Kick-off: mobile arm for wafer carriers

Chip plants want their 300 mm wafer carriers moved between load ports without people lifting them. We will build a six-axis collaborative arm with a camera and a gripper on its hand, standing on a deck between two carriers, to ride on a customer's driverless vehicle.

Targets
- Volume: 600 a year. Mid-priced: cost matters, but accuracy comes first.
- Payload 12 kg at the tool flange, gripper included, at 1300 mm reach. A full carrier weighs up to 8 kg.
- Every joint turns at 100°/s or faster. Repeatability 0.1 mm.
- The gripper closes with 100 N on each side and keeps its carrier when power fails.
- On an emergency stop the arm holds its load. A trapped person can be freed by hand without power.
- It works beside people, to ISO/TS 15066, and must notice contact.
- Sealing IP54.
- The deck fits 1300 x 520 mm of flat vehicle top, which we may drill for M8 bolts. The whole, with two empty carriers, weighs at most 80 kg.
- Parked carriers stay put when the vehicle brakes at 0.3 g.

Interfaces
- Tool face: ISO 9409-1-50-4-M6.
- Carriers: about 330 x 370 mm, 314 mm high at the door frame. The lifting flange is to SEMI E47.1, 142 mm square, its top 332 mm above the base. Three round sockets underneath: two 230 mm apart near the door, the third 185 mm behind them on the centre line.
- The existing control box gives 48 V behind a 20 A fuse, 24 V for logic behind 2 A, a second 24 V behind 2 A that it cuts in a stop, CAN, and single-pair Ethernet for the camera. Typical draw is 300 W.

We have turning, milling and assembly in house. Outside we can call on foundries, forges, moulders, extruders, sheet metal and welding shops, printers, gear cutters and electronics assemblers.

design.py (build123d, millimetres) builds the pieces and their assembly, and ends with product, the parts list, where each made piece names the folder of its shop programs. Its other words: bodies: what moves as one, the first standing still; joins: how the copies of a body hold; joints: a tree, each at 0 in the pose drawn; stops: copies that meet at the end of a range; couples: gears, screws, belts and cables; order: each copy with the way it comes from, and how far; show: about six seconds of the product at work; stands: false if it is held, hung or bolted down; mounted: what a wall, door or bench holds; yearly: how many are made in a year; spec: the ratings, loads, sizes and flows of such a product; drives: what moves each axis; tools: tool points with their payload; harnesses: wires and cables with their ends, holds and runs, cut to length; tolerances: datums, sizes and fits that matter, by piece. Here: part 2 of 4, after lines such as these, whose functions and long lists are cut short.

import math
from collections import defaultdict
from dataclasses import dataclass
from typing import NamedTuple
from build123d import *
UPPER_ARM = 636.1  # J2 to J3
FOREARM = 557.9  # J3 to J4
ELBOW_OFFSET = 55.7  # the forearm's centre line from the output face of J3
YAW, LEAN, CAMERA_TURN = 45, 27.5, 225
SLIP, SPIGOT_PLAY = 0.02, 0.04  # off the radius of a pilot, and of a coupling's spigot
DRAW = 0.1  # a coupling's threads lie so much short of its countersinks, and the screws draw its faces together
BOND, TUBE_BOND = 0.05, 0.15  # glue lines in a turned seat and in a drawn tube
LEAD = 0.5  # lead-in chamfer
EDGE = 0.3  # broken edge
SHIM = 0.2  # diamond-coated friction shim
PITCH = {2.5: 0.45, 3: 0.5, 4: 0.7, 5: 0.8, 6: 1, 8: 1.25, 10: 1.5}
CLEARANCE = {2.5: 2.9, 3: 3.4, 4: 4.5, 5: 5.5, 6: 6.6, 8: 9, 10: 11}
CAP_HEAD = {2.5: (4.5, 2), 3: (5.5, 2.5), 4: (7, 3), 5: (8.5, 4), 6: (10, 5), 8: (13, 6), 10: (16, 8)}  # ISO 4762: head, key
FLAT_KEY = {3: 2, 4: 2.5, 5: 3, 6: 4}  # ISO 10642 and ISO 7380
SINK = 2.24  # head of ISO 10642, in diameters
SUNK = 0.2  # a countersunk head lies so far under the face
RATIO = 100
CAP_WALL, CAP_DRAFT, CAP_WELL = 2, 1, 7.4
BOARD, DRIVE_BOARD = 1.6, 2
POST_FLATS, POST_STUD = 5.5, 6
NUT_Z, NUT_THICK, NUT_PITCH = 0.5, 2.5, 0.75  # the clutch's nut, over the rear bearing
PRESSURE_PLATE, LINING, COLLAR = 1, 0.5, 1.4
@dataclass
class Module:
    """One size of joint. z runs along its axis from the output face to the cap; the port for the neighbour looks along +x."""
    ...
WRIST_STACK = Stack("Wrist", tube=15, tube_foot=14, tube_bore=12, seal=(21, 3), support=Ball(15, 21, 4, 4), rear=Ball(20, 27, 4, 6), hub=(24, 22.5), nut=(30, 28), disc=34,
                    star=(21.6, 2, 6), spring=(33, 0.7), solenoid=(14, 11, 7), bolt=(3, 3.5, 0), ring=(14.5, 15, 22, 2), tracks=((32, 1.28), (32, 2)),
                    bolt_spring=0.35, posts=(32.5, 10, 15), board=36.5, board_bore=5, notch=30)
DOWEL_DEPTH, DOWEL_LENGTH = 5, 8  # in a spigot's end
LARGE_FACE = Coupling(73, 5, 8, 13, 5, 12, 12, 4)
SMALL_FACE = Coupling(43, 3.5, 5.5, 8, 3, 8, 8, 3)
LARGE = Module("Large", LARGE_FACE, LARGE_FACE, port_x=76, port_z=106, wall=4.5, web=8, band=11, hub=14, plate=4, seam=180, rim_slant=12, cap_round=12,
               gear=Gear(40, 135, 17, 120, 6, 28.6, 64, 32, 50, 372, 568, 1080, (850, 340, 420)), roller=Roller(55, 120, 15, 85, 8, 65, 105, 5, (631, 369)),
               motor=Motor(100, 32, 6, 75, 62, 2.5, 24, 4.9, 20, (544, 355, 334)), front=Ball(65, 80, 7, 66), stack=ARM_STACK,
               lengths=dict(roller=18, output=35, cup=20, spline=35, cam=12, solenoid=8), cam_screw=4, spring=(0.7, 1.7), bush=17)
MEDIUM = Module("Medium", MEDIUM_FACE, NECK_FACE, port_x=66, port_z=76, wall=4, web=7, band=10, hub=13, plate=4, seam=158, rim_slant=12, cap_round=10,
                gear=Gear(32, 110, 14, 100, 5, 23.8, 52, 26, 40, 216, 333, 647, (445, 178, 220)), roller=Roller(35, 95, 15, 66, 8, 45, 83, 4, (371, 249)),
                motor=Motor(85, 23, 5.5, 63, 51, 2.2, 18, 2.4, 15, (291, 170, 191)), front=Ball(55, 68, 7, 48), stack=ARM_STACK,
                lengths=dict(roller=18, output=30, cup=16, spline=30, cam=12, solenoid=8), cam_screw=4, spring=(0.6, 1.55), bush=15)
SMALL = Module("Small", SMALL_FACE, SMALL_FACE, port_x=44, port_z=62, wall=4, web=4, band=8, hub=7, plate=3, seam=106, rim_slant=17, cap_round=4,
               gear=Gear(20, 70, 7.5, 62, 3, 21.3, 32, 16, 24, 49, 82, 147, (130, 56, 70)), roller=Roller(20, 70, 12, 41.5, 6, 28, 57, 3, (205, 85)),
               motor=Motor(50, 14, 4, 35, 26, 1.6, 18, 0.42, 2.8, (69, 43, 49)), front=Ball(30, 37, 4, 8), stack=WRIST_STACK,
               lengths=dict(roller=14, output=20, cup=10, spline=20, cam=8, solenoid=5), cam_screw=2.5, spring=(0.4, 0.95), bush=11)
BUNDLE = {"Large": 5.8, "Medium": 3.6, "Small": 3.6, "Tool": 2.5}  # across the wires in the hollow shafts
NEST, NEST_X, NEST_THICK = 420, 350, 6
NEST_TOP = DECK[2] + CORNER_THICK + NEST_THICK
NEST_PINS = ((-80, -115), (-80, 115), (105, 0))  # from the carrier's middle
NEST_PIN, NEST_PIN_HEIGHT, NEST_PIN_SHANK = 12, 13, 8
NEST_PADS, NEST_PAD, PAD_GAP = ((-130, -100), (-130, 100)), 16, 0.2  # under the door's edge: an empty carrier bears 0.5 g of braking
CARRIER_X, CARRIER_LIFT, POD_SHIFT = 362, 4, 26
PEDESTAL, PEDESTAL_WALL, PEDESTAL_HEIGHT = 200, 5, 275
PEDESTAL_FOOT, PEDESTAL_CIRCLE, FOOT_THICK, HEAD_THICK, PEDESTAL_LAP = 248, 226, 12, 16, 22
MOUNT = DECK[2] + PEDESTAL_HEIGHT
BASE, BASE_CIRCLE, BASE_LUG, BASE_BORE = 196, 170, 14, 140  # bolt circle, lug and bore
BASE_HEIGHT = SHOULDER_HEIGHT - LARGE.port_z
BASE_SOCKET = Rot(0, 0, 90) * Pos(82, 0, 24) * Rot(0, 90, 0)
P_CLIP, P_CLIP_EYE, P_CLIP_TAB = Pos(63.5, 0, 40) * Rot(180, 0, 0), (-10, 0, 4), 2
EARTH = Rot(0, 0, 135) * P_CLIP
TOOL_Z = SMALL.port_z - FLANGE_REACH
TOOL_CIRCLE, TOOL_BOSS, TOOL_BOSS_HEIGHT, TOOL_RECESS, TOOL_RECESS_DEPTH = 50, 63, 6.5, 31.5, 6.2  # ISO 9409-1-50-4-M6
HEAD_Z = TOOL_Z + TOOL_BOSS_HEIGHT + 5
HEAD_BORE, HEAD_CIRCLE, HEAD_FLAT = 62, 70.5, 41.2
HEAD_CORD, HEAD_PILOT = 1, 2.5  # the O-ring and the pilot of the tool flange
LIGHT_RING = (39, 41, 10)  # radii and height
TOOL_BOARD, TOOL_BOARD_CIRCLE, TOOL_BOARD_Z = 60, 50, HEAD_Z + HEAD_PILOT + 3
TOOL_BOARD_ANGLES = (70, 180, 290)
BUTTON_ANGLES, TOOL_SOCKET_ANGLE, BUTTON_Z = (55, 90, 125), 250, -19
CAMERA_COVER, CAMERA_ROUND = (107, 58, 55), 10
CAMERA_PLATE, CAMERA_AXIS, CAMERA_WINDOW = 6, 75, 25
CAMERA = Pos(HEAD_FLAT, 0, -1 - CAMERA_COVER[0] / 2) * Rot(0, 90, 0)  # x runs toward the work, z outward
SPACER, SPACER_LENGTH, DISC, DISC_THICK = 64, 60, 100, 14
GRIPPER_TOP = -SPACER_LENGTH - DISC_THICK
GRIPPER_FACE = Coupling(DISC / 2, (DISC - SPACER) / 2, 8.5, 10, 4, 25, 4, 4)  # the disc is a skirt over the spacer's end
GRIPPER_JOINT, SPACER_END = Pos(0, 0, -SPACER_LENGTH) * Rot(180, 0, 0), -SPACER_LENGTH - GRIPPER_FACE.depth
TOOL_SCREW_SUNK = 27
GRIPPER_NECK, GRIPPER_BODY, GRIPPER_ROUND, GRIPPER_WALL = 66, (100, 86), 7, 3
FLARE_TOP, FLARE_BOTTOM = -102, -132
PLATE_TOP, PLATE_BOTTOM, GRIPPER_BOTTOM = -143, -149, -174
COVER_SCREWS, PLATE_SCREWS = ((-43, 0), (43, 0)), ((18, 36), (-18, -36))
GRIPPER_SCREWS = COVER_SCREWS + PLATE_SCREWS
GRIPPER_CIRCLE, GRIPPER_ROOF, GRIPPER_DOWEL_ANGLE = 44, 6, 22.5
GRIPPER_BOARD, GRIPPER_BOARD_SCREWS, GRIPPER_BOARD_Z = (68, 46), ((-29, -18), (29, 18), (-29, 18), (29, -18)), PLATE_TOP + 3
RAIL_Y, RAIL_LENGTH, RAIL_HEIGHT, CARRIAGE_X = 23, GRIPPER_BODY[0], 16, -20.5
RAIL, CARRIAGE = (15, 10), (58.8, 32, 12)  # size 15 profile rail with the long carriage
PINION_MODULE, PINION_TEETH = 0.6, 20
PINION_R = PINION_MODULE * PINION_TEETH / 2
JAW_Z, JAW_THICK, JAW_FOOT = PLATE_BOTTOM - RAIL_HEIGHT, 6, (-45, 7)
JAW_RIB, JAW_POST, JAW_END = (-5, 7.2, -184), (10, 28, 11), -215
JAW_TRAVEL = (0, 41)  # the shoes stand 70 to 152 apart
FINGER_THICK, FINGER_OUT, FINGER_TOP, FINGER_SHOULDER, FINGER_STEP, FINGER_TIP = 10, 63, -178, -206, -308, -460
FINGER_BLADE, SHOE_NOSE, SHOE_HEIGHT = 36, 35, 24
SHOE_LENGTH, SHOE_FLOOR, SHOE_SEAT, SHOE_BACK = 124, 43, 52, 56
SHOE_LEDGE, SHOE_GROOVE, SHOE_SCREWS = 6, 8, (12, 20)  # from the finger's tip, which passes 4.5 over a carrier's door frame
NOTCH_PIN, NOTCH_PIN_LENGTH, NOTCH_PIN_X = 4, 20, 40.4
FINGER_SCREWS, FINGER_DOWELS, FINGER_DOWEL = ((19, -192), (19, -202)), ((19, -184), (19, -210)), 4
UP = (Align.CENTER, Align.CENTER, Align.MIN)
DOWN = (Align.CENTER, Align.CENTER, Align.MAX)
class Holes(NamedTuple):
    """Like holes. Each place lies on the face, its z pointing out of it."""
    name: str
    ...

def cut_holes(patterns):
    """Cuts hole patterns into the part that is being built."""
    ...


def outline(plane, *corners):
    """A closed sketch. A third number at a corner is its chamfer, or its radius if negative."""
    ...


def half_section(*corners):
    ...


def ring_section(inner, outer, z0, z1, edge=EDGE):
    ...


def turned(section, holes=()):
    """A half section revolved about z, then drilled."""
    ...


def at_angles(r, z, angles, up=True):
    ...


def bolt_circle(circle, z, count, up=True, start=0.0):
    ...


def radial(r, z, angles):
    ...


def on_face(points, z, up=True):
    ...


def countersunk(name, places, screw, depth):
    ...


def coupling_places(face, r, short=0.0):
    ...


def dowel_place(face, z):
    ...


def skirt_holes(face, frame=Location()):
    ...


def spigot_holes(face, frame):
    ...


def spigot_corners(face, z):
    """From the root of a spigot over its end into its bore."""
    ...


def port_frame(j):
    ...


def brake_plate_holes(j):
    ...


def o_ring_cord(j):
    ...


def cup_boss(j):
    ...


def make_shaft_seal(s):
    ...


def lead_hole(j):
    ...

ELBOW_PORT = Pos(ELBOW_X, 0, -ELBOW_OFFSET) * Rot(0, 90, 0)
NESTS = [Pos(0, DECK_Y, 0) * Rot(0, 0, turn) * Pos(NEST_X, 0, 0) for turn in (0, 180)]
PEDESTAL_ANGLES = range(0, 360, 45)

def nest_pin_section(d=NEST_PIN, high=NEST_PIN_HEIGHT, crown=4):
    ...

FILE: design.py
def nest_pad_section():
    return nest_pin_section(NEST_PAD, CARRIER_LIFT - PAD_GAP, 1)


def make_nest_pad():
    return turned(nest_pad_section())


def make_nest_pin():
    return turned(nest_pin_section())


def pedestal_flange_section(d, thick, bore):
    """z = 0 is the outer face; the spigot stands in the tube."""
    spigot = PEDESTAL / 2 - PEDESTAL_WALL - 0.15
    return half_section((bore / 2, 0, LEAD), (d / 2, 0, 1), (d / 2, thick, LEAD), (spigot, thick), (spigot, thick + PEDESTAL_LAP, 1), (spigot - 12, thick + PEDESTAL_LAP, LEAD),
                        *([(spigot - 12, thick + 8), (bore / 2, thick + 8)] if bore / 2 < spigot - 12 else []))


PEDESTAL_FOOT_SIZES = (PEDESTAL_FOOT, FOOT_THICK, PEDESTAL - 2 * PEDESTAL_WALL - 24.3)
PEDESTAL_HEAD_SIZES = (PEDESTAL, HEAD_THICK, BASE_BORE + 6)


def pedestal_threads(thick, screw, start=0.0):
    return Holes("radial threads", radial(PEDESTAL / 2 - PEDESTAL_WALL, thick + PEDESTAL_LAP / 2, [start + a for a in PEDESTAL_ANGLES]), screw, 12.5, "tap")


def pedestal_foot_holes():
    return [Holes("deck screws", bolt_circle(PEDESTAL_CIRCLE, 0, 8, False, 22.5), CLEARANCE[8], FOOT_THICK), pedestal_threads(FOOT_THICK, 6)]


def pedestal_head_holes():
    return [Holes("base threads", bolt_circle(BASE_CIRCLE, 0, 4, False, 45), 10, 18.3, "tap", True),
            Holes("dowels", bolt_circle(BASE_CIRCLE, 0, 2, False), 6, 6, "ream", True), pedestal_threads(HEAD_THICK + 2, 6, 22.5)]


def make_pedestal_foot():
    return turned(pedestal_flange_section(*PEDESTAL_FOOT_SIZES), pedestal_foot_holes())


def make_pedestal_head():
    return turned(pedestal_flange_section(*PEDESTAL_HEAD_SIZES), pedestal_head_holes())


PEDESTAL_TUBE = PEDESTAL_HEIGHT - FOOT_THICK - HEAD_THICK


def pedestal_tube_section():
    return ring_section(PEDESTAL / 2 - PEDESTAL_WALL, PEDESTAL / 2, 0, PEDESTAL_TUBE, LEAD)


def pedestal_tube_holes():
    return [countersunk("foot screws", radial(PEDESTAL / 2, PEDESTAL_LAP / 2, PEDESTAL_ANGLES), 6, PEDESTAL_WALL + 0.5),
            countersunk("head screws", radial(PEDESTAL / 2, PEDESTAL_TUBE - 2 - PEDESTAL_LAP / 2, [22.5 + a for a in PEDESTAL_ANGLES]), 6, PEDESTAL_WALL + 0.5)]


def make_pedestal_tube():
    return turned(pedestal_tube_section(), pedestal_tube_holes())


def base_section():
    ledge = EARTH.position.Z
    return half_section((BASE_BORE / 2, 0, LEAD), (BASE / 2, 0, 1), (BASE / 2, 6, -4), (LARGE.r, BASE_HEIGHT - 2, -6), (LARGE.r, BASE_HEIGHT), *spigot_corners(LARGE_FACE, BASE_HEIGHT),
                        (LARGE_FACE.bore, ledge + 14), (LARGE_FACE.bore - 2, ledge + 12), (LARGE_FACE.bore - 2, ledge, LEAD), (BASE_BORE / 2, ledge))


def base_holes():
    return [Holes("bolt pockets", bolt_circle(BASE_CIRCLE, BASE_HEIGHT, 4, start=45), CLEARANCE[10], BASE_HEIGHT, counterbore=(20, BASE_HEIGHT - BASE_LUG)),
            Holes("dowels", bolt_circle(BASE_CIRCLE, 0, 2, False), 6.02, 7, "ream", True),
            Holes("earth and clip threads", [EARTH, P_CLIP], 4, 8.5, "tap", True), *spigot_holes(LARGE_FACE, Pos(0, 0, BASE_HEIGHT)),
            Holes("socket thread", [BASE_SOCKET * Pos(0, 0, 16)], 20, 30, "tap", counterbore=(30, 16), fine=1.5)]


def make_base():
    return turned(base_section(), base_holes())


def make_base_socket():
    """M23 panel socket with an M20 x 1.5 neck"""
    return turned(half_section((0, -12), (10, -12, LEAD), (10, 0), (13.5, 0), (13.5, 5, LEAD), (11.5, 5), (11.5, 22, LEAD), (9.5, 22), (9.5, 10), (0, 10)))


def make_p_clip():
    x, _, z = P_CLIP_EYE
    with BuildPart() as clip:
        with BuildSketch(Plane.XZ):
            with Locations((x, 0)):
                Rectangle(5 - x, P_CLIP_TAB, align=Align.MIN)
            with Locations((x, z)):
                Circle(z - 0.1)
                Circle(BUNDLE["Large"] / 2, mode=Mode.SUBTRACT)
        extrude(amount=5, both=True)
        Hole(CLEARANCE[4] / 2)
    return clip.part


def make_signal_socket():
    """M8 panel socket with an M10 x 0.75 neck"""
    return turned(half_section((0, -9), (5, -9, LEAD), (5, 0), (6.5, 0), (6.5, 3, LEAD), (4, 3), (4, -4), (0, -4)))


# ================================================================ tool head and camera
def tool_head_section():
    face, (seat, _, high) = SMALL_FACE, LIGHT_RING
    return half_section((HEAD_BORE / 2, HEAD_Z, 1.35 * HEAD_CORD), (seat - 0.1, HEAD_Z, EDGE), (seat - 0.1, HEAD_Z + high), (face.r, HEAD_Z + high, 1.5), (face.r, 0, EDGE), *spigot_corners(face, 0),
                        (face.bore, HEAD_Z + high + 3), (HEAD_BORE / 2, HEAD_Z + high))


CAMERA_SCREWS, CAMERA_WIRE, CAMERA_MOUNTS = [(x, y) for x in (-44.5, -31.5) for y in (-7, 7)], (-38, 0), ((2, -12), (2, 12))  # on the camera plate
CAMERA_GROMMET = (8, 6.5, 14)  # hole, bore and length
CAMERA_GASKET = (3, 1.5, 0.3)  # width, thickness, and how far the cover presses its edge back


def tool_head_holes():
    r = SMALL_FACE.r
    return [Holes("flange threads", bolt_circle(HEAD_CIRCLE, HEAD_Z, 8, False, 22.5), 3, 6.5, "tap", True), *spigot_holes(SMALL_FACE, Location()),
            Holes("buttons and socket", radial(r, BUTTON_Z, (*BUTTON_ANGLES, TOOL_SOCKET_ANGLE)), 10, 10, "tap", counterbore=(14, 1), fine=0.75),
            Holes("light ways", radial(LIGHT_RING[0], TOOL_BOARD_Z + BOARD + 0.5, (45, 135, 225, 315)), 4.5, 8.5),
            Holes("camera threads", [CAMERA * place for place in on_face(CAMERA_SCREWS, 0)], 4, 9, "tap"),
            Holes("camera wires", [CAMERA * Pos(*CAMERA_WIRE)], 8, 8)]


def make_tool_head():
    with BuildPart() as head:
        revolve(tool_head_section(), Axis.Z)
        with Locations((HEAD_FLAT, 0, 0)):
            Box(10, 40, -HEAD_Z, align=(Align.MIN, Align.CENTER, Align.MAX), mode=Mode.SUBTRACT)
        cut_holes(tool_head_holes())
    return head.part


def tool_flange_section():
    boss, rim, pilot = TOOL_BOSS / 2 - 0.01, LIGHT_RING[1], HEAD_BORE / 2 - SLIP
    return half_section((0, TOOL_Z + TOOL_RECESS_DEPTH), (TOOL_RECESS / 2, TOOL_Z + TOOL_RECESS_DEPTH), (TOOL_RECESS / 2, TOOL_Z, 1), (boss, TOOL_Z, 1), (boss, TOOL_Z + TOOL_BOSS_HEIGHT),
                        (rim, TOOL_Z + TOOL_BOSS_HEIGHT, 1.5), (rim, HEAD_Z), (pilot, HEAD_Z), (pilot, HEAD_Z + HEAD_PILOT, EDGE), (0, HEAD_Z + HEAD_PILOT))


def tool_flange_holes():
    return [Holes("tool threads", bolt_circle(TOOL_CIRCLE, TOOL_Z, 4, False, 45), 6, 8, "tap", True),
            Holes("tool dowel", bolt_circle(TOOL_CIRCLE, TOOL_Z, 1, False), 6.01, TOOL_RECESS_DEPTH, "ream", True),
            Holes("head screws", bolt_circle(HEAD_CIRCLE, TOOL_Z + TOOL_BOSS_HEIGHT, 8, False, 22.5), CLEARANCE[3], 5, counterbore=(6, 2.5)),
            Holes("board threads", at_angles(TOOL_BOARD_CIRCLE / 2, HEAD_Z + HEAD_PILOT, TOOL_BOARD_ANGLES), 3, 6.5, "tap", True)]


def make_tool_flange():
    return turned(tool_flange_section(), tool_flange_holes())


def light_ring_section():
    return ring_section(*LIGHT_RING[:2], 0, LIGHT_RING[2])


def make_light_ring():
    return turned(light_ring_section())


def make_tool_board():
    """24 V for the tool, light ring, buttons and camera"""
    with BuildPart() as board:
        Cylinder(TOOL_BOARD / 2, BOARD, align=UP)
        cut_holes([Holes("screws", at_angles(TOOL_BOARD_CIRCLE / 2, BOARD, TOOL_BOARD_ANGLES), 3.2, BOARD)])
    return board.part


def make_button():
    return turned(half_section((0, -11), (5, -11, LEAD), (5, 0), (6.5, 0), (6.5, 1.5, LEAD), (4.5, 1.5), (4.5, 2.5, -0.8), (0, 2.5)))


def make_board_spacer():
    return turned(ring_section(1.6, 3, 0, 3, 0))


def cover_screw_places(y):
    return [Pos(x, side * y, CAMERA_PLATE / 2 + 0.3) * Rot(-90 * side, 0, 0) for x in (-30, 30) for side in (-1, 1)]


def camera_plate_holes():
    return [Holes("head screws", on_face(CAMERA_SCREWS, CAMERA_PLATE), CLEARANCE[4], CAMERA_PLATE), Holes("wires", on_face([CAMERA_WIRE], CAMERA_PLATE), 8, CAMERA_PLATE),
            countersunk("camera screws", on_face(CAMERA_MOUNTS, 0, False), 3, CAMERA_PLATE),
            Holes("cover threads", cover_screw_places(CAMERA_COVER[1] / 2 - CAP_WALL - 0.15), 3, 7, "tap", True)]


def make_camera_plate():
    inset = CAP_WALL + 0.15
    with BuildPart() as plate:
        with BuildSketch():
            RectangleRounded(CAMERA_COVER[0] - 2 * inset, CAMERA_COVER[1] - 2 * inset, CAMERA_ROUND - inset)
        extrude(amount=CAMERA_PLATE)
        cut_holes(camera_plate_holes())
    return plate.part


def make_camera_gasket():
    """A frame on the plate; its edge seals against the cover's wall. Drawn unsqueezed"""
    wide, thick, squeeze = CAMERA_GASKET
    with BuildPart() as gasket:
        with BuildSketch():
            for inset, mode in ((CAP_WALL - squeeze, Mode.ADD), (CAP_WALL - squeeze + wide, Mode.SUBTRACT)):
                RectangleRounded(CAMERA_COVER[0] - 2 * inset, CAMERA_COVER[1] - 2 * inset, CAMERA_ROUND - inset, mode=mode)
        extrude(amount=thick)
    return gasket.part


def camera_cover_body(inset):
    length, width, depth = CAMERA_COVER
    with BuildPart() as body:
        with BuildSketch():
            RectangleRounded(length - 2 * inset, width - 2 * inset, CAMERA_ROUND - inset)
        extrude(amount=depth - inset, taper=CAP_DRAFT)
        fillet(body.faces().sort_by(Axis.Z)[-1].edges(), CAMERA_ROUND - 2 - inset)
    return body.part


WINDOW = Pos(CAMERA_COVER[0] / 2, 0, CAMERA_AXIS - HEAD_FLAT) * Rot(0, 90, 0)


def camera_cover_holes():
    return [Holes("cover screws", cover_screw_places(CAMERA_COVER[1] / 2), CLEARANCE[3], 3), Holes("window", [WINDOW], CAMERA_WINDOW, 4)]


def make_camera_cover():
    with BuildPart() as cover:
        add(camera_cover_body(0))
        add(camera_cover_body(CAP_WALL), mode=Mode.SUBTRACT)
        cut_holes(camera_cover_holes())
    return cover.part


def make_camera():
    """Body and lens"""
    with BuildPart() as camera:
        with Locations((10, 0, CAMERA_PLATE)):
            Box(36, 40, 44, align=UP)
        fillet(camera.edges().filter_by(Axis.X), 3)
        with Locations(WINDOW * Pos(0, 0, -5)):
            Cylinder(13, 22, align=DOWN)
        cut_holes([Holes("threads", on_face(CAMERA_MOUNTS, CAMERA_PLATE, False), 3, 6)])
    return camera.part


def make_camera_window():
    with BuildPart() as glass:
        Cylinder(CAMERA_WINDOW / 2 - BOND, CAP_WALL, align=DOWN)
    return glass.part


# ================================================================ gripper
def gripper_dowel(z, up=True):
    return at_angles(GRIPPER_CIRCLE / 2, z, [GRIPPER_DOWEL_ANGLE], up)


def spacer_section():
    pilot = TOOL_RECESS / 2 - SLIP
    return half_section((12, 5), (12, SPACER_END), (SPACER / 2 - SLIP, SPACER_END, 1), (SPACER / 2 - SLIP, 0, LEAD), (pilot, 0), (pilot, 5, LEAD))


def spacer_holes():
    face = GRIPPER_FACE
    return [Holes("tool screws", bolt_circle(TOOL_CIRCLE, SPACER_END, 4, False), CLEARANCE[6], -SPACER_END, counterbore=(11, TOOL_SCREW_SUNK)),
            Holes("flange dowel", at_angles(TOOL_CIRCLE / 2, 0, [CAMERA_TURN]), 6, 7, "ream", True),
            Holes("gripper dowel", gripper_dowel(SPACER_END, False), face.dowel + 0.02, 7, "ream", True),
            Holes("radial threads", [GRIPPER_JOINT * place for place in coupling_places(face, face.fit, DRAW)], face.screw, face.wall, "tap", True)]


def make_spacer():
    """Brings the gripper out past the camera. Its top is ISO 9409-1-50-4-M6; the whole gripper goes onto its end by a dowel and four screws from outside."""
    return turned(spacer_section(), spacer_holes())


def coupling_disc_section():
    pilot, top = TOOL_RECESS / 2, -SPACER_LENGTH
    return half_section((pilot, SPACER_END), (pilot, GRIPPER_TOP, LEAD), (DISC / 2, GRIPPER_TOP, -3), (DISC / 2, top, -1), (SPACER / 2, top, LEAD), (SPACER / 2, SPACER_END))


def coupling_disc_holes():
    floor = SPACER_END - GRIPPER_TOP
    return [countersunk("housing screws", bolt_circle(GRIPPER_CIRCLE, SPACER_END, 4, start=45), 4, floor),
            Holes("dowel", gripper_dowel(SPACER_END), GRIPPER_FACE.dowel + 0.03, floor, "ream"), skirt_holes(GRIPPER_FACE, GRIPPER_JOINT)]


def make_coupling_disc():
    return turned(coupling_disc_section(), coupling_disc_holes())


def gripper_body(inset, top):
    """A round neck that flares into the oblong jaw box, drawn in by inset."""
    count = 8
    with BuildPart() as body:
        for share in (k / count for k in range(count + 1)):
            ease = share * share * (3 - 2 * share)
            long, wide, corner = (a + (b - a) * ease for a, b in zip((GRIPPER_NECK, GRIPPER_NECK, GRIPPER_NECK / 2 - 2), (*GRIPPER_BODY, GRIPPER_ROUND)))
            with BuildSketch(Plane.XY.offset(FLARE_TOP + share * (FLARE_BOTTOM - FLARE_TOP) - inset / 2)):
                RectangleRounded(long - 2 * inset, wide - 2 * inset, corner - inset)
        loft()
        for face, end in zip(body.faces().filter_by(Plane.XY).sort_by(Axis.Z), (PLATE_TOP, top)):
            extrude(face, end - face.center().Z, dir=(0, 0, 1))
    return body.part


def gripper_room():
    """The inside of the housing, less the four screw bosses."""
    with BuildPart() as room:
        add(gripper_body(GRIPPER_WALL, GRIPPER_TOP - GRIPPER_ROOF))
        with BuildSketch(Plane.XY.offset(PLATE_TOP)):
            for x, y in GRIPPER_SCREWS:
                with Locations((x + 3 * (x > 40) - 3 * (x < -40), y + 3 * (y > 0) - 3 * (y < 0))):
                    SlotCenterToCenter(6, 9, rotation=90 * bool(y))
        extrude(amount=-PLATE_TOP, mode=Mode.SUBTRACT)
    return room.part


GRIPPER_SOCKET = Pos(0, GRIPPER_NECK / 2 - 0.8, -89) * Rot(-90, 0, 0)


def gripper_housing_holes():
    return [Holes("coupling threads", bolt_circle(GRIPPER_CIRCLE, GRIPPER_TOP, 4, start=45), 4, GRIPPER_ROOF, "tap"),
            Holes("dowel", gripper_dowel(GRIPPER_TOP), GRIPPER_FACE.dowel, GRIPPER_ROOF, "ream"),
            Holes("cover threads", on_face(GRIPPER_SCREWS, PLATE_TOP, False), 4, 10.5, "tap", True),
            Holes("socket thread", [GRIPPER_SOCKET * Pos(0, 0, 1.5)], 10, 5, "tap", counterbore=(14, 1.5), fine=0.75)]


def make_gripper_housing():
    with BuildPart() as housing:
        add(gripper_body(0, GRIPPER_TOP))
        add(gripper_room(), mode=Mode.SUBTRACT)
        revolve(half_section((0, GRIPPER_TOP), (TOOL_RECESS / 2 - SLIP, GRIPPER_TOP), (TOOL_RECESS / 2 - SLIP, GRIPPER_TOP + 3, LEAD), (0, GRIPPER_TOP + 3)), Axis.Z)
        cut_holes(gripper_housing_holes())
    return housing.part


SIDES = (Location(), Rot(0, 0, 180))
RAIL_SCREWS = [(40 * k, RAIL_Y) for k in (-1, 0, 1)]
CARRIAGE_SCREWS = [(CARRIAGE_X + x, RAIL_Y + y) for x in (-12.5, 12.5) for y in (-12.5, 12.5)]
CARRIAGE_THREAD, CARRIAGE_SCREW_SUNK = 4, 3.4
GEAR_MOTOR, GEAR_MOTOR_LENGTH, GEAR_MOTOR_PILOT, GEAR_MOTOR_CIRCLE = 32, 52, 16, 26
GRIPPER_SEAL = 5  # width of the shaft seal in the plate's bore, below the motor's pilot


def gripper_plate_holes():
    thick = PLATE_TOP - PLATE_BOTTOM
    return [Holes("cover screws", on_face(COVER_SCREWS, PLATE_BOTTOM, False), CLEARANCE[4], thick),
            Holes("motor pilot", on_face([(0, 0)], PLATE_BOTTOM, False), GEAR_MOTOR_PILOT + 0.02, thick, "ream"),
            countersunk("motor screws", bolt_circle(GEAR_MOTOR_CIRCLE, PLATE_BOTTOM, 4, False, 45), 3, thick),
            countersunk("plate screws", on_face(PLATE_SCREWS, PLATE_BOTTOM, False), 4, thick),
            Holes("rail and board threads", [side * place for side in SIDES for place in on_face(RAIL_SCREWS, PLATE_BOTTOM, False)] + on_face(GRIPPER_BOARD_SCREWS, PLATE_BOTTOM, False), 3, thick, "tap")]


def make_gripper_plate():
    with BuildPart() as plate:
        with BuildSketch(Plane.XY.offset(PLATE_BOTTOM)):
            RectangleRounded(*GRIPPER_BODY, GRIPPER_ROUND)
        extrude(amount=PLATE_TOP - PLATE_BOTTOM)
        cut_holes(gripper_plate_holes())
    return plate.part


def gripper_cover_pocket():
    with BuildSketch(Plane.XY.offset(GRIPPER_BOTTOM + 2.5)) as pocket:
        RectangleRounded(GRIPPER_BODY[0] - 4, GRIPPER_BODY[1] - 4, GRIPPER_ROUND - 2)
        walls = pocket.vertices()
        with Locations(*[(x + math.copysign(5, x), y) for x, y in COVER_SCREWS]):
            SlotCenterToCenter(10, 8.5, mode=Mode.SUBTRACT)
        on_wall = lambda v: abs(v.X) > GRIPPER_BODY[0] / 2 - 2.1 or abs(v.Y) > GRIPPER_BODY[1] / 2 - 2.1
        fillet([v for v in pocket.vertices() if on_wall(v) and all(v.distance_to(w) > 0.1 for w in walls)], 4.5)
    return pocket.sketch


JAW_FACE = FINGER_THICK / 2
JAW_BACK = JAW_FACE + JAW_POST[2]
SLOT_DEPTH, WINDOW_DEPTH = JAW_Z + 0.5 - GRIPPER_BOTTOM, RAIL_HEIGHT + 0.5


def gripper_cover_slots():
    """Each jaw runs out through an end wall. Its rib stops at the slot's end, and its foot at that wall."""
    with BuildSketch(Plane.XY.offset(GRIPPER_BOTTOM)) as slots:
        with Locations(*[side * Pos(JAW_RIB[0] + JAW_TRAVEL[0], JAW_FACE - 0.5) for side in SIDES]):
            RectangleRounded(62, JAW_POST[2] + 5.5, 4.2, align=Align.MIN)
    return slots.sketch


def gripper_cover_windows():
    """The rails run out to both end faces, and the carriages end flush with them."""
    with BuildSketch(Plane.XY.offset(PLATE_BOTTOM)) as windows:
        with Locations((0, -RAIL_Y), (0, RAIL_Y)):
            Rectangle(RAIL_LENGTH + 8, CARRIAGE[1] + 1)
    return windows.sketch


def gripper_cover_holes():
    return [Holes("cover screws", on_face(COVER_SCREWS, GRIPPER_BOTTOM, False), CLEARANCE[4], PLATE_BOTTOM - GRIPPER_BOTTOM)]


def make_gripper_cover():
    with BuildPart() as cover:
        with BuildSketch(Plane.XY.offset(GRIPPER_BOTTOM)):
            RectangleRounded(*GRIPPER_BODY, GRIPPER_ROUND)
        extrude(amount=PLATE_BOTTOM - GRIPPER_BOTTOM)
        extrude(gripper_cover_pocket(), PLATE_BOTTOM - GRIPPER_BOTTOM, mode=Mode.SUBTRACT)
        extrude(gripper_cover_slots(), SLOT_DEPTH, mode=Mode.SUBTRACT)
        extrude(gripper_cover_windows(), -WINDOW_DEPTH, mode=Mode.SUBTRACT)
        cut_holes(gripper_cover_holes())
    return cover.part


def jaw_foot():
    (start, end), (near, far, _), tips, edge = JAW_FOOT, JAW_POST, PINION_R - PINION_MODULE, RAIL_Y + CARRIAGE[1] / 2
    return outline(Plane.XY.offset(JAW_Z - JAW_THICK), (start, tips), (near - 3, tips), (near + 1, JAW_FACE), (far, JAW_FACE, 1), (far, JAW_BACK, 1.5),
                   (end, JAW_BACK, -4.2), (end, edge, 6), (start, edge, 6))


def jaw_rib():
    (start, face, low), (near, far, _) = JAW_RIB, JAW_POST
    return outline(Plane.XY.offset(low), (start, face, -2), (near - 3, face, -5), (near + 1, JAW_FACE), (far, JAW_FACE, 1), (far, JAW_BACK, 1.5), (start, JAW_BACK, -2))


def jaw_post():
    near, far, _ = JAW_POST
    return outline(Plane.XY.offset(JAW_END), (near, JAW_FACE, 1), (far, JAW_FACE, 1), (far, JAW_BACK, 1.5), (near, JAW_BACK, 1.5))


def finger_places(y, spots=FINGER_SCREWS):
    return [Pos(x, y, z) * Rot(90, 0, 0) for x, z in spots]


def jaw_holes():
    return [Holes("carriage screws", on_face(CARRIAGE_SCREWS, JAW_Z - JAW_THICK, False), CLEARANCE[3], JAW_THICK, counterbore=(6, CARRIAGE_SCREW_SUNK)),
            Holes("finger threads", finger_places(JAW_FACE), 4, JAW_POST[2], "tap"),
            Holes("finger dowels", finger_places(JAW_FACE, FINGER_DOWELS), FINGER_DOWEL, JAW_POST[2], "ream")]


BACKLASH = 0.05
RACK_GAPS = range(-23, 4)  # counted from the pinion


def make_jaw():
    """A foot on the carriage with the rack cut into its edge, a rib, and the post for the finger."""
    m, slope = PINION_MODULE, math.tan(math.radians(20))
    half = math.pi * m / 4 + BACKLASH / 2
    with BuildPart() as jaw:
        extrude(jaw_foot(), JAW_THICK)
        with BuildSketch(Plane.XY.offset(JAW_Z)):
            with Locations(*[(k * math.pi * m, PINION_R) for k in RACK_GAPS]):
                Polygon((-half - m * slope, -m), (half + m * slope, -m), (half - 1.25 * m * slope, 1.25 * m), (1.25 * m * slope - half, 1.25 * m), align=None)
        extrude(amount=-JAW_THICK, mode=Mode.SUBTRACT)
        extrude(jaw_rib(), JAW_Z - JAW_RIB[2])
        extrude(jaw_post(), JAW_Z - JAW_END)
        cut_holes(jaw_holes())
    return jaw.part


MOTOR_SHAFT, MOTOR_FLAT, MOTOR_SHAFT_LENGTH, SHAFT_PLAY = 6, 2.25, 20.5, 0.015
PINION_HUB, PINION_LENGTH, SET_SCREW, SET_SCREW_Z = 10, 17, 2.5, 11


def pinion_holes():
    return [Holes("set screw", radial(PINION_HUB / 2, SET_SCREW_Z, [0]), SET_SCREW, PINION_HUB / 2 - MOTOR_FLAT + 0.5, "tap")]


def make_pinion():
    """Involute teeth; the bore takes the motor shaft's flat, and a set screw holds it there"""
    m, pressure = PINION_MODULE, math.radians(20)
    base, root, tip = PINION_R * math.cos(pressure), PINION_R - 1.25 * m, PINION_R + m
    involute = lambda angle: math.tan(angle) - angle
    half = lambda r: (math.pi * m / 2 - BACKLASH) / (2 * PINION_R) + involute(pressure) - involute(math.acos(min(base / r, 1)))
    flank = [(r * math.cos(half(r)), -r * math.sin(half(r))) for r in (root - 0.2, *(base + (tip - base) * k / 4 for k in range(5)))]
    other = [(x, -y) for x, y in reversed(flank)]
    with BuildSketch() as tooth:
        with BuildLine():
            Spline(*flank[1:])
            Line(flank[-1], other[0])
            Spline(*other[:-1])
            Polyline(other[-2], other[-1], flank[0], flank[1])
        make_face()
    with BuildPart() as pinion:
        with BuildSketch():
            Circle(root)
            with PolarLocations(0, PINION_TEETH):
                add(tooth.sketch)
        extrude(amount=JAW_THICK)
        Cylinder(PINION_HUB / 2, PINION_LENGTH, align=UP)
        extrude(shaft_section(), PINION_LENGTH, mode=Mode.SUBTRACT)
        cut_holes(pinion_holes())
    return pinion.part


def shaft_section(play=0.0):
    with BuildSketch() as section:
        Circle(MOTOR_SHAFT / 2 - play)
        with Locations((MOTOR_FLAT - play, 0)):
            Rectangle(2, MOTOR_SHAFT, align=(Align.MIN, Align.CENTER), mode=Mode.SUBTRACT)
    return section.sketch


def make_gear_motor():
    r = GEAR_MOTOR / 2
    section = half_section((3.05, -2), (GEAR_MOTOR_PILOT / 2, -2, EDGE), (GEAR_MOTOR_PILOT / 2, 0), (r, 0, EDGE), (r, 24), (r - 1, 24), (r - 1, GEAR_MOTOR_LENGTH, 1), (0, GEAR_MOTOR_LENGTH), (0, 10), (3.05, 10))
    return turned(section, [Holes("threads", bolt_circle(GEAR_MOTOR_CIRCLE, 0, 4, False, 45), 3, 6)])


def make_gear_motor_shaft():
    with BuildPart() as shaft:
        with Locations((0, 0, 10)):
            Cylinder(MOTOR_SHAFT / 2 - SHAFT_PLAY, 17.5, align=DOWN)
        extrude(shaft_section(SHAFT_PLAY), -MOTOR_SHAFT_LENGTH)
    return shaft.part


def make_gripper_seal():
    """Keeps what enters the jaw slots away from motor and board"""
    return make_shaft_seal(WRIST_STACK._replace(tube=MOTOR_SHAFT, seal=(GEAR_MOTOR_PILOT + 0.02, GRIPPER_SEAL)))


def make_rail():
    wide, high = RAIL
    with BuildPart() as rail:
        with Locations((0, RAIL_Y, PLATE_BOTTOM)):
            Box(RAIL_LENGTH, wide, high, align=DOWN)
            with Locations((0, -wide / 2, 2 - high), (0, wide / 2, 2 - high)):
                Box(RAIL_LENGTH, 1.6, 1.6, mode=Mode.SUBTRACT)
        cut_holes([Holes("screws", on_face(RAIL_SCREWS, PLATE_BOTTOM - high, False), 3.5, high, counterbore=(6, 4.5))])
    return rail.part


def make_carriage():
    (wide, high), length = RAIL, CARRIAGE[0]
    with BuildPart() as carriage:
        with Locations((CARRIAGE_X, RAIL_Y, JAW_Z)):
            Box(*CARRIAGE, align=UP)
            with Locations((0, 0, RAIL_HEIGHT - high - 0.2)):
                Box(length, wide + 0.1, high, align=UP, mode=Mode.SUBTRACT)
            with Locations((0, -wide / 2, RAIL_HEIGHT - high + 2), (0, wide / 2, RAIL_HEIGHT - high + 2)):
                Box(length, 1.5, 1.5)
        cut_holes([Holes("threads", on_face(CARRIAGE_SCREWS, JAW_Z, False), 3, CARRIAGE_THREAD)])
    return carriage.part


def make_gripper_board():
    """Motor bridge and bus interface"""
    with BuildPart() as board:
        with BuildSketch():
            RectangleRounded(*GRIPPER_BOARD, 3)
            Circle(GEAR_MOTOR / 2 + 0.5, mode=Mode.SUBTRACT)
        extrude(amount=BOARD)
        cut_holes([Holes("screws", on_face(GRIPPER_BOARD_SCREWS, BOARD), 3.2, BOARD)])
    return board.part


def shoe_screw_places(x):
    return [Pos(x, 0, FINGER_TIP + z) * Rot(0, 90, 0) for z in SHOE_SCREWS]


def finger_holes():
    return [Holes("jaw screws", finger_places(-FINGER_THICK / 2), CLEARANCE[4], FINGER_THICK, counterbore=(8, 4.5)),
            Holes("dowels", finger_places(-FINGER_THICK / 2, FINGER_DOWELS), FINGER_DOWEL + 0.02, FINGER_THICK, "ream"),
            countersunk("shoe screws", shoe_screw_places(FINGER_OUT), 3, FINGER_OUT - SHOE_SEAT)]


def make_finger():
    """A pierced blade that ends in a tongue for its shoe."""
    inner, out, blade, step = JAW_POST[0], FINGER_OUT, FINGER_BLADE, FINGER_TIP + SHOE_HEIGHT + 1
    plane = Plane.XZ.offset(-FINGER_THICK / 2)
    with BuildPart() as finger:
        extrude(outline(plane, (inner, FINGER_TOP, -2), (inner, FINGER_STEP, -3), (blade - 5, FINGER_STEP, -4), (blade - 5, FINGER_STEP - 12, -10), (blade, FINGER_STEP - 28, -10),
                        (blade, step, -1), (SHOE_SEAT, step, -1), (SHOE_SEAT, FINGER_TIP, -1), (out, FINGER_TIP, -8), (out, FINGER_SHOULDER, -6),
                        (blade + 2, FINGER_SHOULDER, -6), (JAW_POST[1] - 2, FINGER_TOP, -4)), FINGER_THICK)
        with BuildSketch(plane):
            with Locations(((inner + out) / 2, (FINGER_SHOULDER + FINGER_STEP) / 2)):
                with GridLocations(0, 31, 1, 3):
                    RectangleRounded(28, 23, 5)
            with Locations(((blade + out) / 2, FINGER_STEP - 72)):
                with GridLocations(0, 31, 1, 3):
                    SlotOverall(23, 10, rotation=90)
        extrude(amount=FINGER_THICK, mode=Mode.SUBTRACT)
        cut_holes(finger_holes())
    return finger.part


def shoe_section():
    ledge, top = FINGER_TIP + SHOE_LEDGE, FINGER_TIP + SHOE_HEIGHT
    return half_section((SHOE_NOSE, FINGER_TIP, -3), (SHOE_BACK, FINGER_TIP, -3), (SHOE_BACK, top, -1), (SHOE_NOSE, top, -3),
                        (SHOE_NOSE, ledge + SHOE_GROOVE, 2), (SHOE_FLOOR, ledge + SHOE_GROOVE, -0.3), (SHOE_FLOOR, ledge, -0.3), (SHOE_NOSE, ledge, 1.5))


SHOE_SLOT = FINGER_THICK + 0.1


def shoe_holes():
    return [Holes("finger threads", shoe_screw_places(SHOE_SEAT), 3, 6.2, "tap", True),
            Holes("notch pin", [Pos(NOTCH_PIN_X, 0, FINGER_TIP + SHOE_HEIGHT)], NOTCH_PIN, SHOE_HEIGHT, "ream")]


def make_shoe():
    """Its groove takes an edge of the SEMI E47.1 top flange: the ledge carries, the lip stops tipping at 0.5 degrees, and a pin in the flange's notch stops sliding."""
    with BuildPart() as shoe:
        extrude(shoe_section(), SHOE_LENGTH / 2, both=True)
        with Locations((SHOE_SEAT, 0, FINGER_TIP)):
            Box(SHOE_BACK - SHOE_SEAT, SHOE_SLOT, SHOE_HEIGHT, align=(Align.MIN, Align.CENTER, Align.MIN), mode=Mode.SUBTRACT)
        cut_holes(shoe_holes())
    return shoe.part


# ================================================================ wafer carriers; the door looks along -x
POD_DEPTH, POD_WIDTH, POD_HEIGHT, POD_WALL = 330, 370, 300, 3
POD_FLANGE, POD_FLANGE_CORNER, POD_NECK, POD_FLANGE_TOP, POD_FLANGE_THICK = 142, 13, 96, 332, 7  # top flange of SEMI E47.1
BOX_WIDTH, BOX_BACK = 340, 137


def pod_plan(inset):
    x, y = POD_DEPTH / 2, POD_WIDTH / 2 - 14 - inset
    return outline(Plane.XY, (-x, -y), (75, -y, inset - 70), (x - inset, -78, inset - 20), (x - inset, 78, inset - 20), (75, y, inset - 70), (-x, y))


def box_plan(inset):
    x, y = POD_DEPTH / 2, BOX_WIDTH / 2 - 10 - inset
    return outline(Plane.XY, (-x, -y), (BOX_BACK - inset, -y, inset - 110), (BOX_BACK - inset, y, inset - 110), (-x, y))

def carrier_shell(plan, width, frame, ribs, shift=0):
    """A hollow body with its door frame, upright ribs, and a base plate with three sockets for the nest's pins."""
    with BuildPart() as shell:
        extrude(Pos(0, 0, 18) * plan(0), POD_HEIGHT - 18)
        fillet(shell.faces().sort_by(Axis.Z)[-1].edges(), 10)
        with BuildSketch(Plane.YZ.offset(-POD_DEPTH / 2)):
            with Locations((0, POD_HEIGHT / 2 + 7)):
                RectangleRounded(width, POD_HEIGHT + 14, 16)
        extrude(amount=frame)
        extrude(plan(10), 18)
        with Locations(*[(x, side * y, 20) for x, y in ribs for side in (-1, 1)]):
            Cylinder(5, POD_HEIGHT - 34, align=UP)
        extrude(Pos(0, 0, 18 + POD_WALL) * plan(POD_WALL), POD_HEIGHT - 32, mode=Mode.SUBTRACT)
        cut_holes([Holes("sockets", on_face([(x - shift, y) for x, y in NEST_PINS], 0, False), NEST_PIN + 0.4, NEST_PIN_HEIGHT - CARRIER_LIFT, countersink=20)])
    return shell.part


def make_pod_shell():
    with BuildPart() as shell:
        add(carrier_shell(pod_plan, POD_WIDTH, 70, ((58, 170), (100, 145), (135, 109), (164, 66)), POD_SHIFT))
        with Locations((POD_DEPTH / 2, 0, 175)):
            Box(20, 100, 210, mode=Mode.SUBTRACT)
    return shell.part


def make_box_shell():
    return carrier_shell(box_plan, BOX_WIDTH, 45, ((-95, 160), (-5, 160), (25, 160)))


def make_pod_window():
    with BuildPart() as window:
        with Locations((POD_DEPTH / 2, 0, 175)):
            Box(2 * POD_WALL, 100, 210)
    return window.part


def make_carrier_door(width):
    with BuildPart() as door:
        with Locations((-POD_DEPTH / 2, 0, POD_HEIGHT / 2 + 5)):
            Box(20, width, POD_HEIGHT - 32, align=(Align.MIN, Align.CENTER, Align.CENTER))
            Box(4, width - 50, POD_HEIGHT - 70, mode=Mode.SUBTRACT)
            with Locations((0, -70, 0), (0, 70, 0)):  # latch keyholes
                Box(20, 6, 16, mode=Mode.SUBTRACT)
    return door.part


def make_carrier_flange():
    """The lifting flange on its neck."""
    with BuildPart() as flange:
        with BuildSketch(Plane.XY.offset(POD_HEIGHT)):
            RectangleRounded(POD_NECK, POD_NECK, 14)
        extrude(amount=POD_FLANGE_TOP - POD_HEIGHT)
        with BuildSketch(Plane.XY.offset(POD_FLANGE_TOP)) as plate:
            Rectangle(POD_FLANGE, POD_FLANGE)
            chamfer(plate.vertices(), POD_FLANGE_CORNER)
            with PolarLocations(POD_FLANGE / 2, 4):
                Rectangle(9, 9, rotation=45, mode=Mode.SUBTRACT)
        extrude(amount=-POD_FLANGE_THICK)
        cut_holes([Holes("centring cone", [Pos(0, 0, POD_FLANGE_TOP)], 16, 20, countersink=34)])
    return flange.part


def make_pod_handle():
    """A slanted grip with a loop at its head and a curved foot."""
    with BuildPart() as handle:
        with BuildSketch(Plane.XZ):
            for a, b, wide in (((-42, 238), (18, 112), 17), ((-42, 238), (-40, 284), 10), ((-40, 284), (40, 284), 10), ((-28, 226), (2, 284), 10), ((18, 112), (32, 74), 13)):
                SlotCenterPoint(((a[0] + b[0]) / 2, (a[1] + b[1]) / 2), b, wide)
            SlotArc(Edge.make_three_point_arc((-12, 84), (22, 70), (44, 76)), 12)
        extrude(amount=9, both=True)
    return handle.part


# ================================================================ standard parts
def make_screw(standard, d, length):
    """Socket screws: ISO4762 cap head, ISO10642 countersunk, ISO7380 button head."""
    shank = [(0, -length), (d / 2, -length, 0.1 * d)]
    if standard == "ISO4762":
        (wide, key), top = CAP_HEAD[d], d
        head = [(d / 2, 0), (wide / 2, 0), (wide / 2, top, 0.1 * d)]
    elif standard == "ISO10642":
        key, top = FLAT_KEY[d], 0
        head = [(d / 2, (1 - SINK) * d / 2), (SINK * d / 2, 0)]
    else:
        key, top = FLAT_KEY[d], 0.55 * d
        head = [(d / 2, 0), (0.95 * d, 0), (0.95 * d, top, -0.48 * d)]
    with BuildPart() as screw:
        revolve(half_section(*shank, *head, (0, top)), Axis.Z)
        with BuildSketch(Plane.XY.offset(top)):
            RegularPolygon(key / 2, 6, major_radius=False)
        extrude(amount=-0.55 * key, mode=Mode.SUBTRACT)
    return screw.part


def make_set_screw(d, length):
    """ISO4026, flat point."""
    with BuildPart() as screw:
        revolve(half_section((0, -length), (d / 2, -length, 0.12 * d), (d / 2, 0), (0, 0)), Axis.Z)
        with BuildSketch():
            RegularPolygon(0.225 * d, 6, major_radius=False)
        extrude(amount=-0.4 * d, mode=Mode.SUBTRACT)
    return screw.part


def make_dowel(d, length):
    return turned(half_section((0, 0), (d / 2, 0, 0.1 * d), (d / 2, length, 0.1 * d), (0, length)))


# ================================================================ where the modules stand
FOOT = Pos(0, 0, MOUNT) * Rot(0, 0, YAW)
J1 = FOOT * Pos(0, 0, BASE_HEIGHT) * Rot(0, 0, 90)
J2 = J1 * port_frame(LARGE) * Rot(0, 0, 180 + LEAN)
J3 = J2 * Pos(UPPER_ARM, 0, LARGE.port_z - MEDIUM.port_z) * Rot(0, 0, 180)
ELBOW = J3 * Rot(0, 0, 90 - LEAN)
J4 = ELBOW * Pos(FOREARM, 0, SMALL.port_z - ELBOW_OFFSET) * Rot(0, 180, 0)
J5 = J4 * Rot(0, 0, 180) * port_frame(SMALL).inverse()
J6 = J5 * Rot(0, 0, 90) * port_frame(SMALL).inverse()
WRIST = Pos((J5 * Pos(0, 0, SMALL.port_z)).position) * Rot(0, 0, YAW)  # where J4 and J5 cross
HAND = J6 * Rot(0, 0, CAMERA_TURN)
GRIPPER = J6 * Pos(0, 0, TOOL_Z)
UPPER_LINK = J2 * port_frame(LARGE)
FORE_LINK = ELBOW * ELBOW_PORT
POD, BOX = (nest * Pos(CARRIER_X + shift - NEST_X, 0, NEST_TOP + CARRIER_LIFT) for nest, shift in zip(NESTS, (POD_SHIFT, 0)))


class Station(NamedTuple):
    """A module in its place."""
    name: str
    size: Module
    frame: Location  # of its shell
    output: Location  # of its output flange
    shell_body: str
    output_body: str
    shell_turns: bool
    angle: float  # as drawn, from the upright pose
    limit: int
    speed: int

    @property
    def bus(self):
        return "Tool" if self.output_body == "hand" else self.size.name


STATIONS = [Station("J1", LARGE, J1, FOOT * Pos(0, 0, BASE_HEIGHT), "shoulder", "base", True, 0, 270, 120),
            Station("J2", LARGE, J2, J1 * port_frame(LARGE), "upper arm", "shoulder", True, LEAN, 180, 120),
            Station("J3", MEDIUM, J3, ELBOW, "upper arm", "forearm", False, -90 - LEAN, 166, 180),
            Station("J4", SMALL, J4, J5 * port_frame(SMALL), "forearm", "wrist 1", False, 0, 180, 150),
            Station("J5", SMALL, J5, J6 * port_frame(SMALL), "wrist 1", "wrist 2", False, -90, 180, 150),
            Station("J6", SMALL, J6, HAND, "wrist 2", "hand", False, CAMERA_TURN - 180, 270, 180)]

# ================================================================ pieces, copies, joins and order
ALUMINIUM, CASTING, EXTRUSION = "aluminium 6061-T6", "aluminium A356", "aluminium 6063-T6"
DARK, GREY, LIGHT, BRIGHT = "#5c5d5b paint", "#6b6c6a paint", "#b9bab8 paint", "aluminium"
# Screws are of class 10.9. All but those through plastic covers get threadlocker, which also seals the through holes.
# "glue" between metals is retaining compound; the brake hubs and the rear bearings' outer rings get it too, against creep when they are warm.
# On rubber it is contact adhesive. The link tubes and the cable clips are bonded with two-part structural epoxy, on abraded faces.
# Sealant closes the seams between deck, pedestal and base, and those of the gripper's plate with its housing and motor.
pieces, places, bodies = {}, defaultdict(list), defaultdict(list, base=[])
joins, joints, couples, drives, stops = [], [], [], [], []


def made(name, material, finish, **more):
    pieces[name] = {"folder": name.lower().replace(" ", "_"), "material": material, "finish": finish, **more}
    return name


def bought(name, what, material, finish, grams, **more):
    pieces[name] = {"bought": what, "material": material, "finish": finish, "grams": grams, **more}
    return name


def point(frame, x=0.0, y=0.0, z=0.0):
    return [round(v, 3) for v in (frame * Pos(x, y, z)).position]


def way(frame, x=0.0, y=0.0, z=1.0):
    return [round(v, 6) for v in (frame * Pos(x, y, z)).position - frame.position]


def threads(spots, d, depth, male=False, pitch=None):
    return [{"male": male, "d": d, "pitch": pitch or PITCH[d], "from": point(spot), "to": point(spot, z=-depth)} for spot in spots]


class Bench:
    """A sub-assembly: each copy is placed, given to a body and put into the order in one go."""

    def __init__(self, name, frame=Location(), body="base"):
        self.name, self.frame, self.body, self.steps = name, frame, body, []

    def copy(self, piece, at, body):
        places[piece].append(at)
        name = f"{piece}-{len(places[piece])}"
        bodies[body or self.body].append(name)
        return name

    def step(self, names, frame, side, travel):
        coming = {"from": way(frame, z=side), "travel": travel} if side else {"in_place": "wound"}
        self.steps.append({"put": names, **(coming if self.steps else {})})

    def put(self, piece, side=1, at=None, body=None, travel=220, join=None):
        """side: along which end of its own z it comes; 0 if it is wrapped on. join: (copy, kind)."""
        at = self.frame if at is None else at
        name = self.copy(piece, at, body)
        self.step([name], at, side, travel)
        if join:
            joins.append([name, *join])
        return name

    def unit(self, parts, at, side=1, travel=220):
        """The parts of one bought unit, as (piece, body)."""
        names = [self.copy(piece, at, body) for piece, body in parts]
        self.step(names, at, side, travel)
        return names

    def several(self, piece, spots, body=None, travel=30):
        """Copies that come along their own axes: one step for each direction."""
        names, by_way = [], defaultdict(list)
        for spot in spots:
            names.append(self.copy(piece, spot, body))
            by_way[tuple(round(v, 3) + 0 for v in way(spot))].append((names[-1], spot))
        for alike in by_way.values():
            self.step([name for name, _ in alike], alike[0][1], 1, travel)
        return names

    def screws(self, standard, d, length, spots, frame=None, body=None, sunk=0.0, deep=0.0):
        kind = {"ISO4762": "Cap", "ISO10642": "Countersunk", "ISO7380": "Button"}[standard]
        piece = f"{kind} screw M{d}x{length}"
        pieces[piece] = {"bought": f"{standard} M{d}x{length}"}
        drop = Pos(0, 0, -SUNK if standard == "ISO10642" else -sunk)
        return self.several(piece, [(self.frame if frame is None else frame) * spot * drop for spot in spots], body, length + 2 + max(sunk, deep))

    def dowels(self, length, spots, into, d=6, body=None):
        """Each spot is the pin's inner end."""
        piece = f"Dowel {d}x{length}"
        pieces[piece] = {"bought": f"ISO2338 {d}x{length}"}
        joins.extend([name, into, "press"] for name in self.several(piece, spots, body, length + 2))

    def take(self, other, side=1, frame=None, travel=220):
        self.steps.append({"group": other.name, "steps": other.steps})
        self.step([f"@{other.name}"], other.frame if frame is None else frame, side, travel)

    def couple(self, face, frame, body):
        self.screws("ISO10642", face.screw, face.length, coupling_places(face, face.r + DRAW, DRAW), frame, body)

    def clock(self, face, frame, into):
        """The dowel in a spigot's end."""
        self.dowels(DOWEL_LENGTH, [frame * dowel_place(face, face.depth - 0.3 - DOWEL_DEPTH)], into, face.dowel)


def ball_bearing(name, b, inner_body, outer_body):
    what = f"thin section ball bearing {b.bore} x {b.d} x {b.width}, clearance C3, lip seals on both sides"
    return [(bought(f"{name} {ring} ring", what, "bearing steel", "ground steel", b.grams / 2), body) for ring, body in (("inner", inner_body), ("outer", outer_body))]


def post(length):
    return bought(f"Post M3x{length}", f"male-female hexagon standoff M3 x {length} + 6, 5.5 across flats, brass", "brass", "brass", round(0.2 * length, 1),
                  threads=threads([Location()], 3, POST_STUD, True) + threads([Pos(0, 0, length)], 3, POST_STUD))


def reducer(j):
    return f"strain wave reducer, hollow cup component set {j.gear.size}, {RATIO} to 1, {j.gear.lasting} N m average, {j.gear.peak} N m peak, {j.gear.momentary} N m momentary"


def slit_grommet(station, name, hole):
    return bought(f"{station.bus} {name}", f"slit rubber cable grommet {hole:g} x {BUNDLE[station.bus]}", "rubber NBR", "black rubber", 1)


def o_ring(name, bore, cord):
    return bought(name, f"O-ring {bore:.0f} x {cord}, nbr", "rubber NBR", "black rubber", round(0.003 * bore * cord ** 2, 1))


def seal_spigot(bench, station):
    """The O-ring at the root of the spigot that a joint's output flange goes over."""
    j = station.size
    bench.put(o_ring(f"{j.name} coupling O ring", 2 * j.output.fit, o_ring_cord(j)), 1, station.output, station.output_body, 30)


def encoder_ring(s, which, outer, track):
    pairs, pole = track
    what = f"magnetic nonius encoder ring {2 * outer:g}, axial, {pairs} and {pairs - 1} pole pairs, poles {pole} wide, absolute"
    return bought(f"{s.name} {which} encoder ring", what, "steel", "blackened steel", round(outer ** 2 / 32))


def build_clutch(station):
    """The brake's star between two linings, pressed against the hub's collar by a disc spring on a nut."""
    j, s, turning = station.size, station.size.stack, f"{station.name} star"
    at, thread = lambda z: station.frame * Pos(0, 0, z), lambda top, male: threads([Pos(0, 0, top)], s.hub[0], NUT_THICK, male, NUT_PITCH)
    wheel = Bench(turning, station.frame, turning)
    star = wheel.put(made(f"{s.name} brake star", "wear steel 450 HB", "blackened steel"), at=at(j.z_star))
    lining = bought(f"{s.name} brake lining", f"friction washer {s.disc} x {s.hub[0] + 0.6} x {LINING}, dry, friction 0.35", "phenolic laminate", "#5a4632 plastic", s.disc / 100)
    lower, _ = [wheel.put(lining, side, at(z), join=(star, "glue")) for side, z in ((-1, j.z_star - LINING), (1, j.z_collar - LINING))]
    bench = Bench(f"{station.name} clutch", station.frame, f"{station.name} rotor")
    hub = bench.put(made(f"{s.name} brake hub", "steel C45", "blackened steel", threads=thread(NUT_Z + NUT_THICK, True)), at=at(j.z_top))
    bench.take(wheel, -1)
    plate = bench.put(made(f"{s.name} pressure plate", "spring steel", "blackened steel"), -1, at(j.z_pressure))
    (d, _), (thick, free) = s.spring, j.spring
    what = f"disc spring {d} x {s.hub[0] + 0.3} x {thick}, free height {free}, made to order"
    bench.put(bought(f"{j.name} disc spring", what, "spring steel", "blackened steel", round(0.006 * (d ** 2 - s.hub[0] ** 2) * thick, 1)), -1, at(j.z_spring))
    bench.put(made(f"{s.name} brake nut", "steel C45", "blackened steel", threads=thread(NUT_THICK, False)), -1, at(j.z_top + NUT_Z))
    joints.append({"name": bench.name, "type": "hinge", "on": bench.body, "moves": turning, "at": point(at(j.z_star + s.star[1] / 2)), "axis": way(station.frame), "holds_by": [plate, lower]})
    return bench, hub


def build_motor(station, part):
    """Rotor shaft with wave generator and clutch, in its two bearings, inside the stator. The shaft's lower end takes the force of each pressing."""
    j, frame, fixed, spinning = station.size, station.frame, station.shell_body, f"{station.name} rotor"
    s, m, size, stator_at = j.stack, j.motor, j.name, station.frame * Pos(0, 0, station.size.z_stator)
    motor = f"frameless torque motor {m.d} x {m.stack}, bore {m.bore}, {m.torque} N m at {m.amps} A, 48 V"
    carrier = Bench(f"{station.name} stator", frame, fixed)
    part["carrier"] = carrier.put(made(f"{size} motor carrier", ALUMINIUM, BRIGHT))
    part["stator"] = carrier.put(bought(f"{size} stator", motor, "laminated silicon steel and copper", "copper", sum(m.grams[:2])), -1, stator_at, join=(part["carrier"], "glue"))
    grommet = bought(f"{size} lead grommet", f"silicone sleeve grommet, hole {m.coil + 2}", "silicone", "black rubber", 0.1)
    carrier.put(grommet, 1, frame * lead_hole(j), travel=8, join=(part["carrier"], "press"))
    bench = Bench(f"{station.name} motor", frame, spinning)
    shaft = part["shaft"] = bench.put(made(f"{size} rotor shaft", "steel C45", "blackened steel"))
    _, outer = bench.unit(ball_bearing(f"{s.name} support bearing", s.support, station.output_body, spinning), frame * Pos(0, 0, j.z_support), -1)
    joins.append([outer, shaft, "press"])
    seal = bought(f"{s.name} shaft seal", f"rotary shaft seal {s.tube} x {s.seal[0]} x {s.seal[1]}, nbr", "rubber NBR", "black rubber", s.seal[1] - 2)
    bench.put(seal, -1, frame * Pos(0, 0, j.z_plate - 2), join=(shaft, "press"))
    part["cam"] = bench.put(bought(f"{size} wave generator", reducer(j), "bearing steel", "bright steel", j.gear.grams[2]), -1)
    bench.screws("ISO4762", j.cam_screw, j.lengths["cam"], bolt_circle(j.cam_circle, j.z_plate - 2 - j.cam_screw, 4, False))
    inner, outer = bench.unit(ball_bearing(f"{size} front bearing", j.front, spinning, fixed), frame * Pos(0, 0, j.z_plate))
    joins.append([inner, shaft, "press"])
    bench.put(made(f"{size} bearing plate", ALUMINIUM, BRIGHT), body=fixed)
    part["rotor"] = bench.put(bought(f"{size} rotor", motor, "steel ring with neodymium magnets", "nickel", m.grams[2]), 1, stator_at, join=(shaft, "glue"))
    bench.take(carrier)
    inner, outer = bench.unit(ball_bearing(f"{s.name} rear bearing", s.rear, spinning, fixed), frame * Pos(0, 0, j.z_rear))
    joins.extend([[inner, shaft, "press"], [outer, part["carrier"], "press"]])
    if s is WRIST_STACK:
        bench.put(made("Wrist brake plate", ALUMINIUM, BRIGHT), body=fixed)
        bench.screws("ISO10642", 3, 6, brake_plate_holes(j)[0].places, body=fixed)
    clutch, hub = build_clutch(station)
    bench.take(clutch)
    joins.append([hub, shaft, "press"])
    bench.put(encoder_ring(s, "motor", s.ring[2], s.tracks[1]), 1, frame * Pos(0, 0, j.z_deck), join=(hub, "glue"))
    return bench


def shim(j, kind):
    """With them the three screwed faces of an output hold 1000, 570 and 130 N m; bare, they would slip below the peak torque."""
    return bought(f"{j.name} {kind} shim", f"diamond-coated friction shim {SHIM} thick, 8 holes, cut to drawing", "spring steel", "nickel", round(j.gear.size ** 2 / 600, 1))


def build_output(station, part):
    """Hub with hollow shaft and flexspline."""
    j, size = station.size, station.size.name
    bench = Bench(f"{station.name} output", station.output, station.output_body)
    hub = bench.put(made(f"{size} output hub", "steel C45", "blackened steel"))
    part["tube"] = bench.put(made(f"{size} hollow shaft", "stainless steel 304", "stainless steel"), join=(hub, "glue"))
    liner = bought(f"{size} liner", f"PTFE tube {j.stack.tube_bore} x 0.5, {j.z_board - j.z_hub:.0f} long", "PTFE", "white plastic", j.stack.tube_bore // 3)
    bench.put(liner, join=(part["tube"], "press"))
    bench.put(shim(j, "cup"), 1, station.output * Pos(0, 0, j.z_cup - SHIM))
    part["cup"] = bench.put(bought(f"{size} flexspline", reducer(j), "alloy steel", "bright steel", j.gear.grams[1]))
    bench.screws("ISO4762", j.gear.screw, j.lengths["cup"], bolt_circle(j.gear.boss_circle, j.z_cup + cup_boss(j), 8))
    return bench
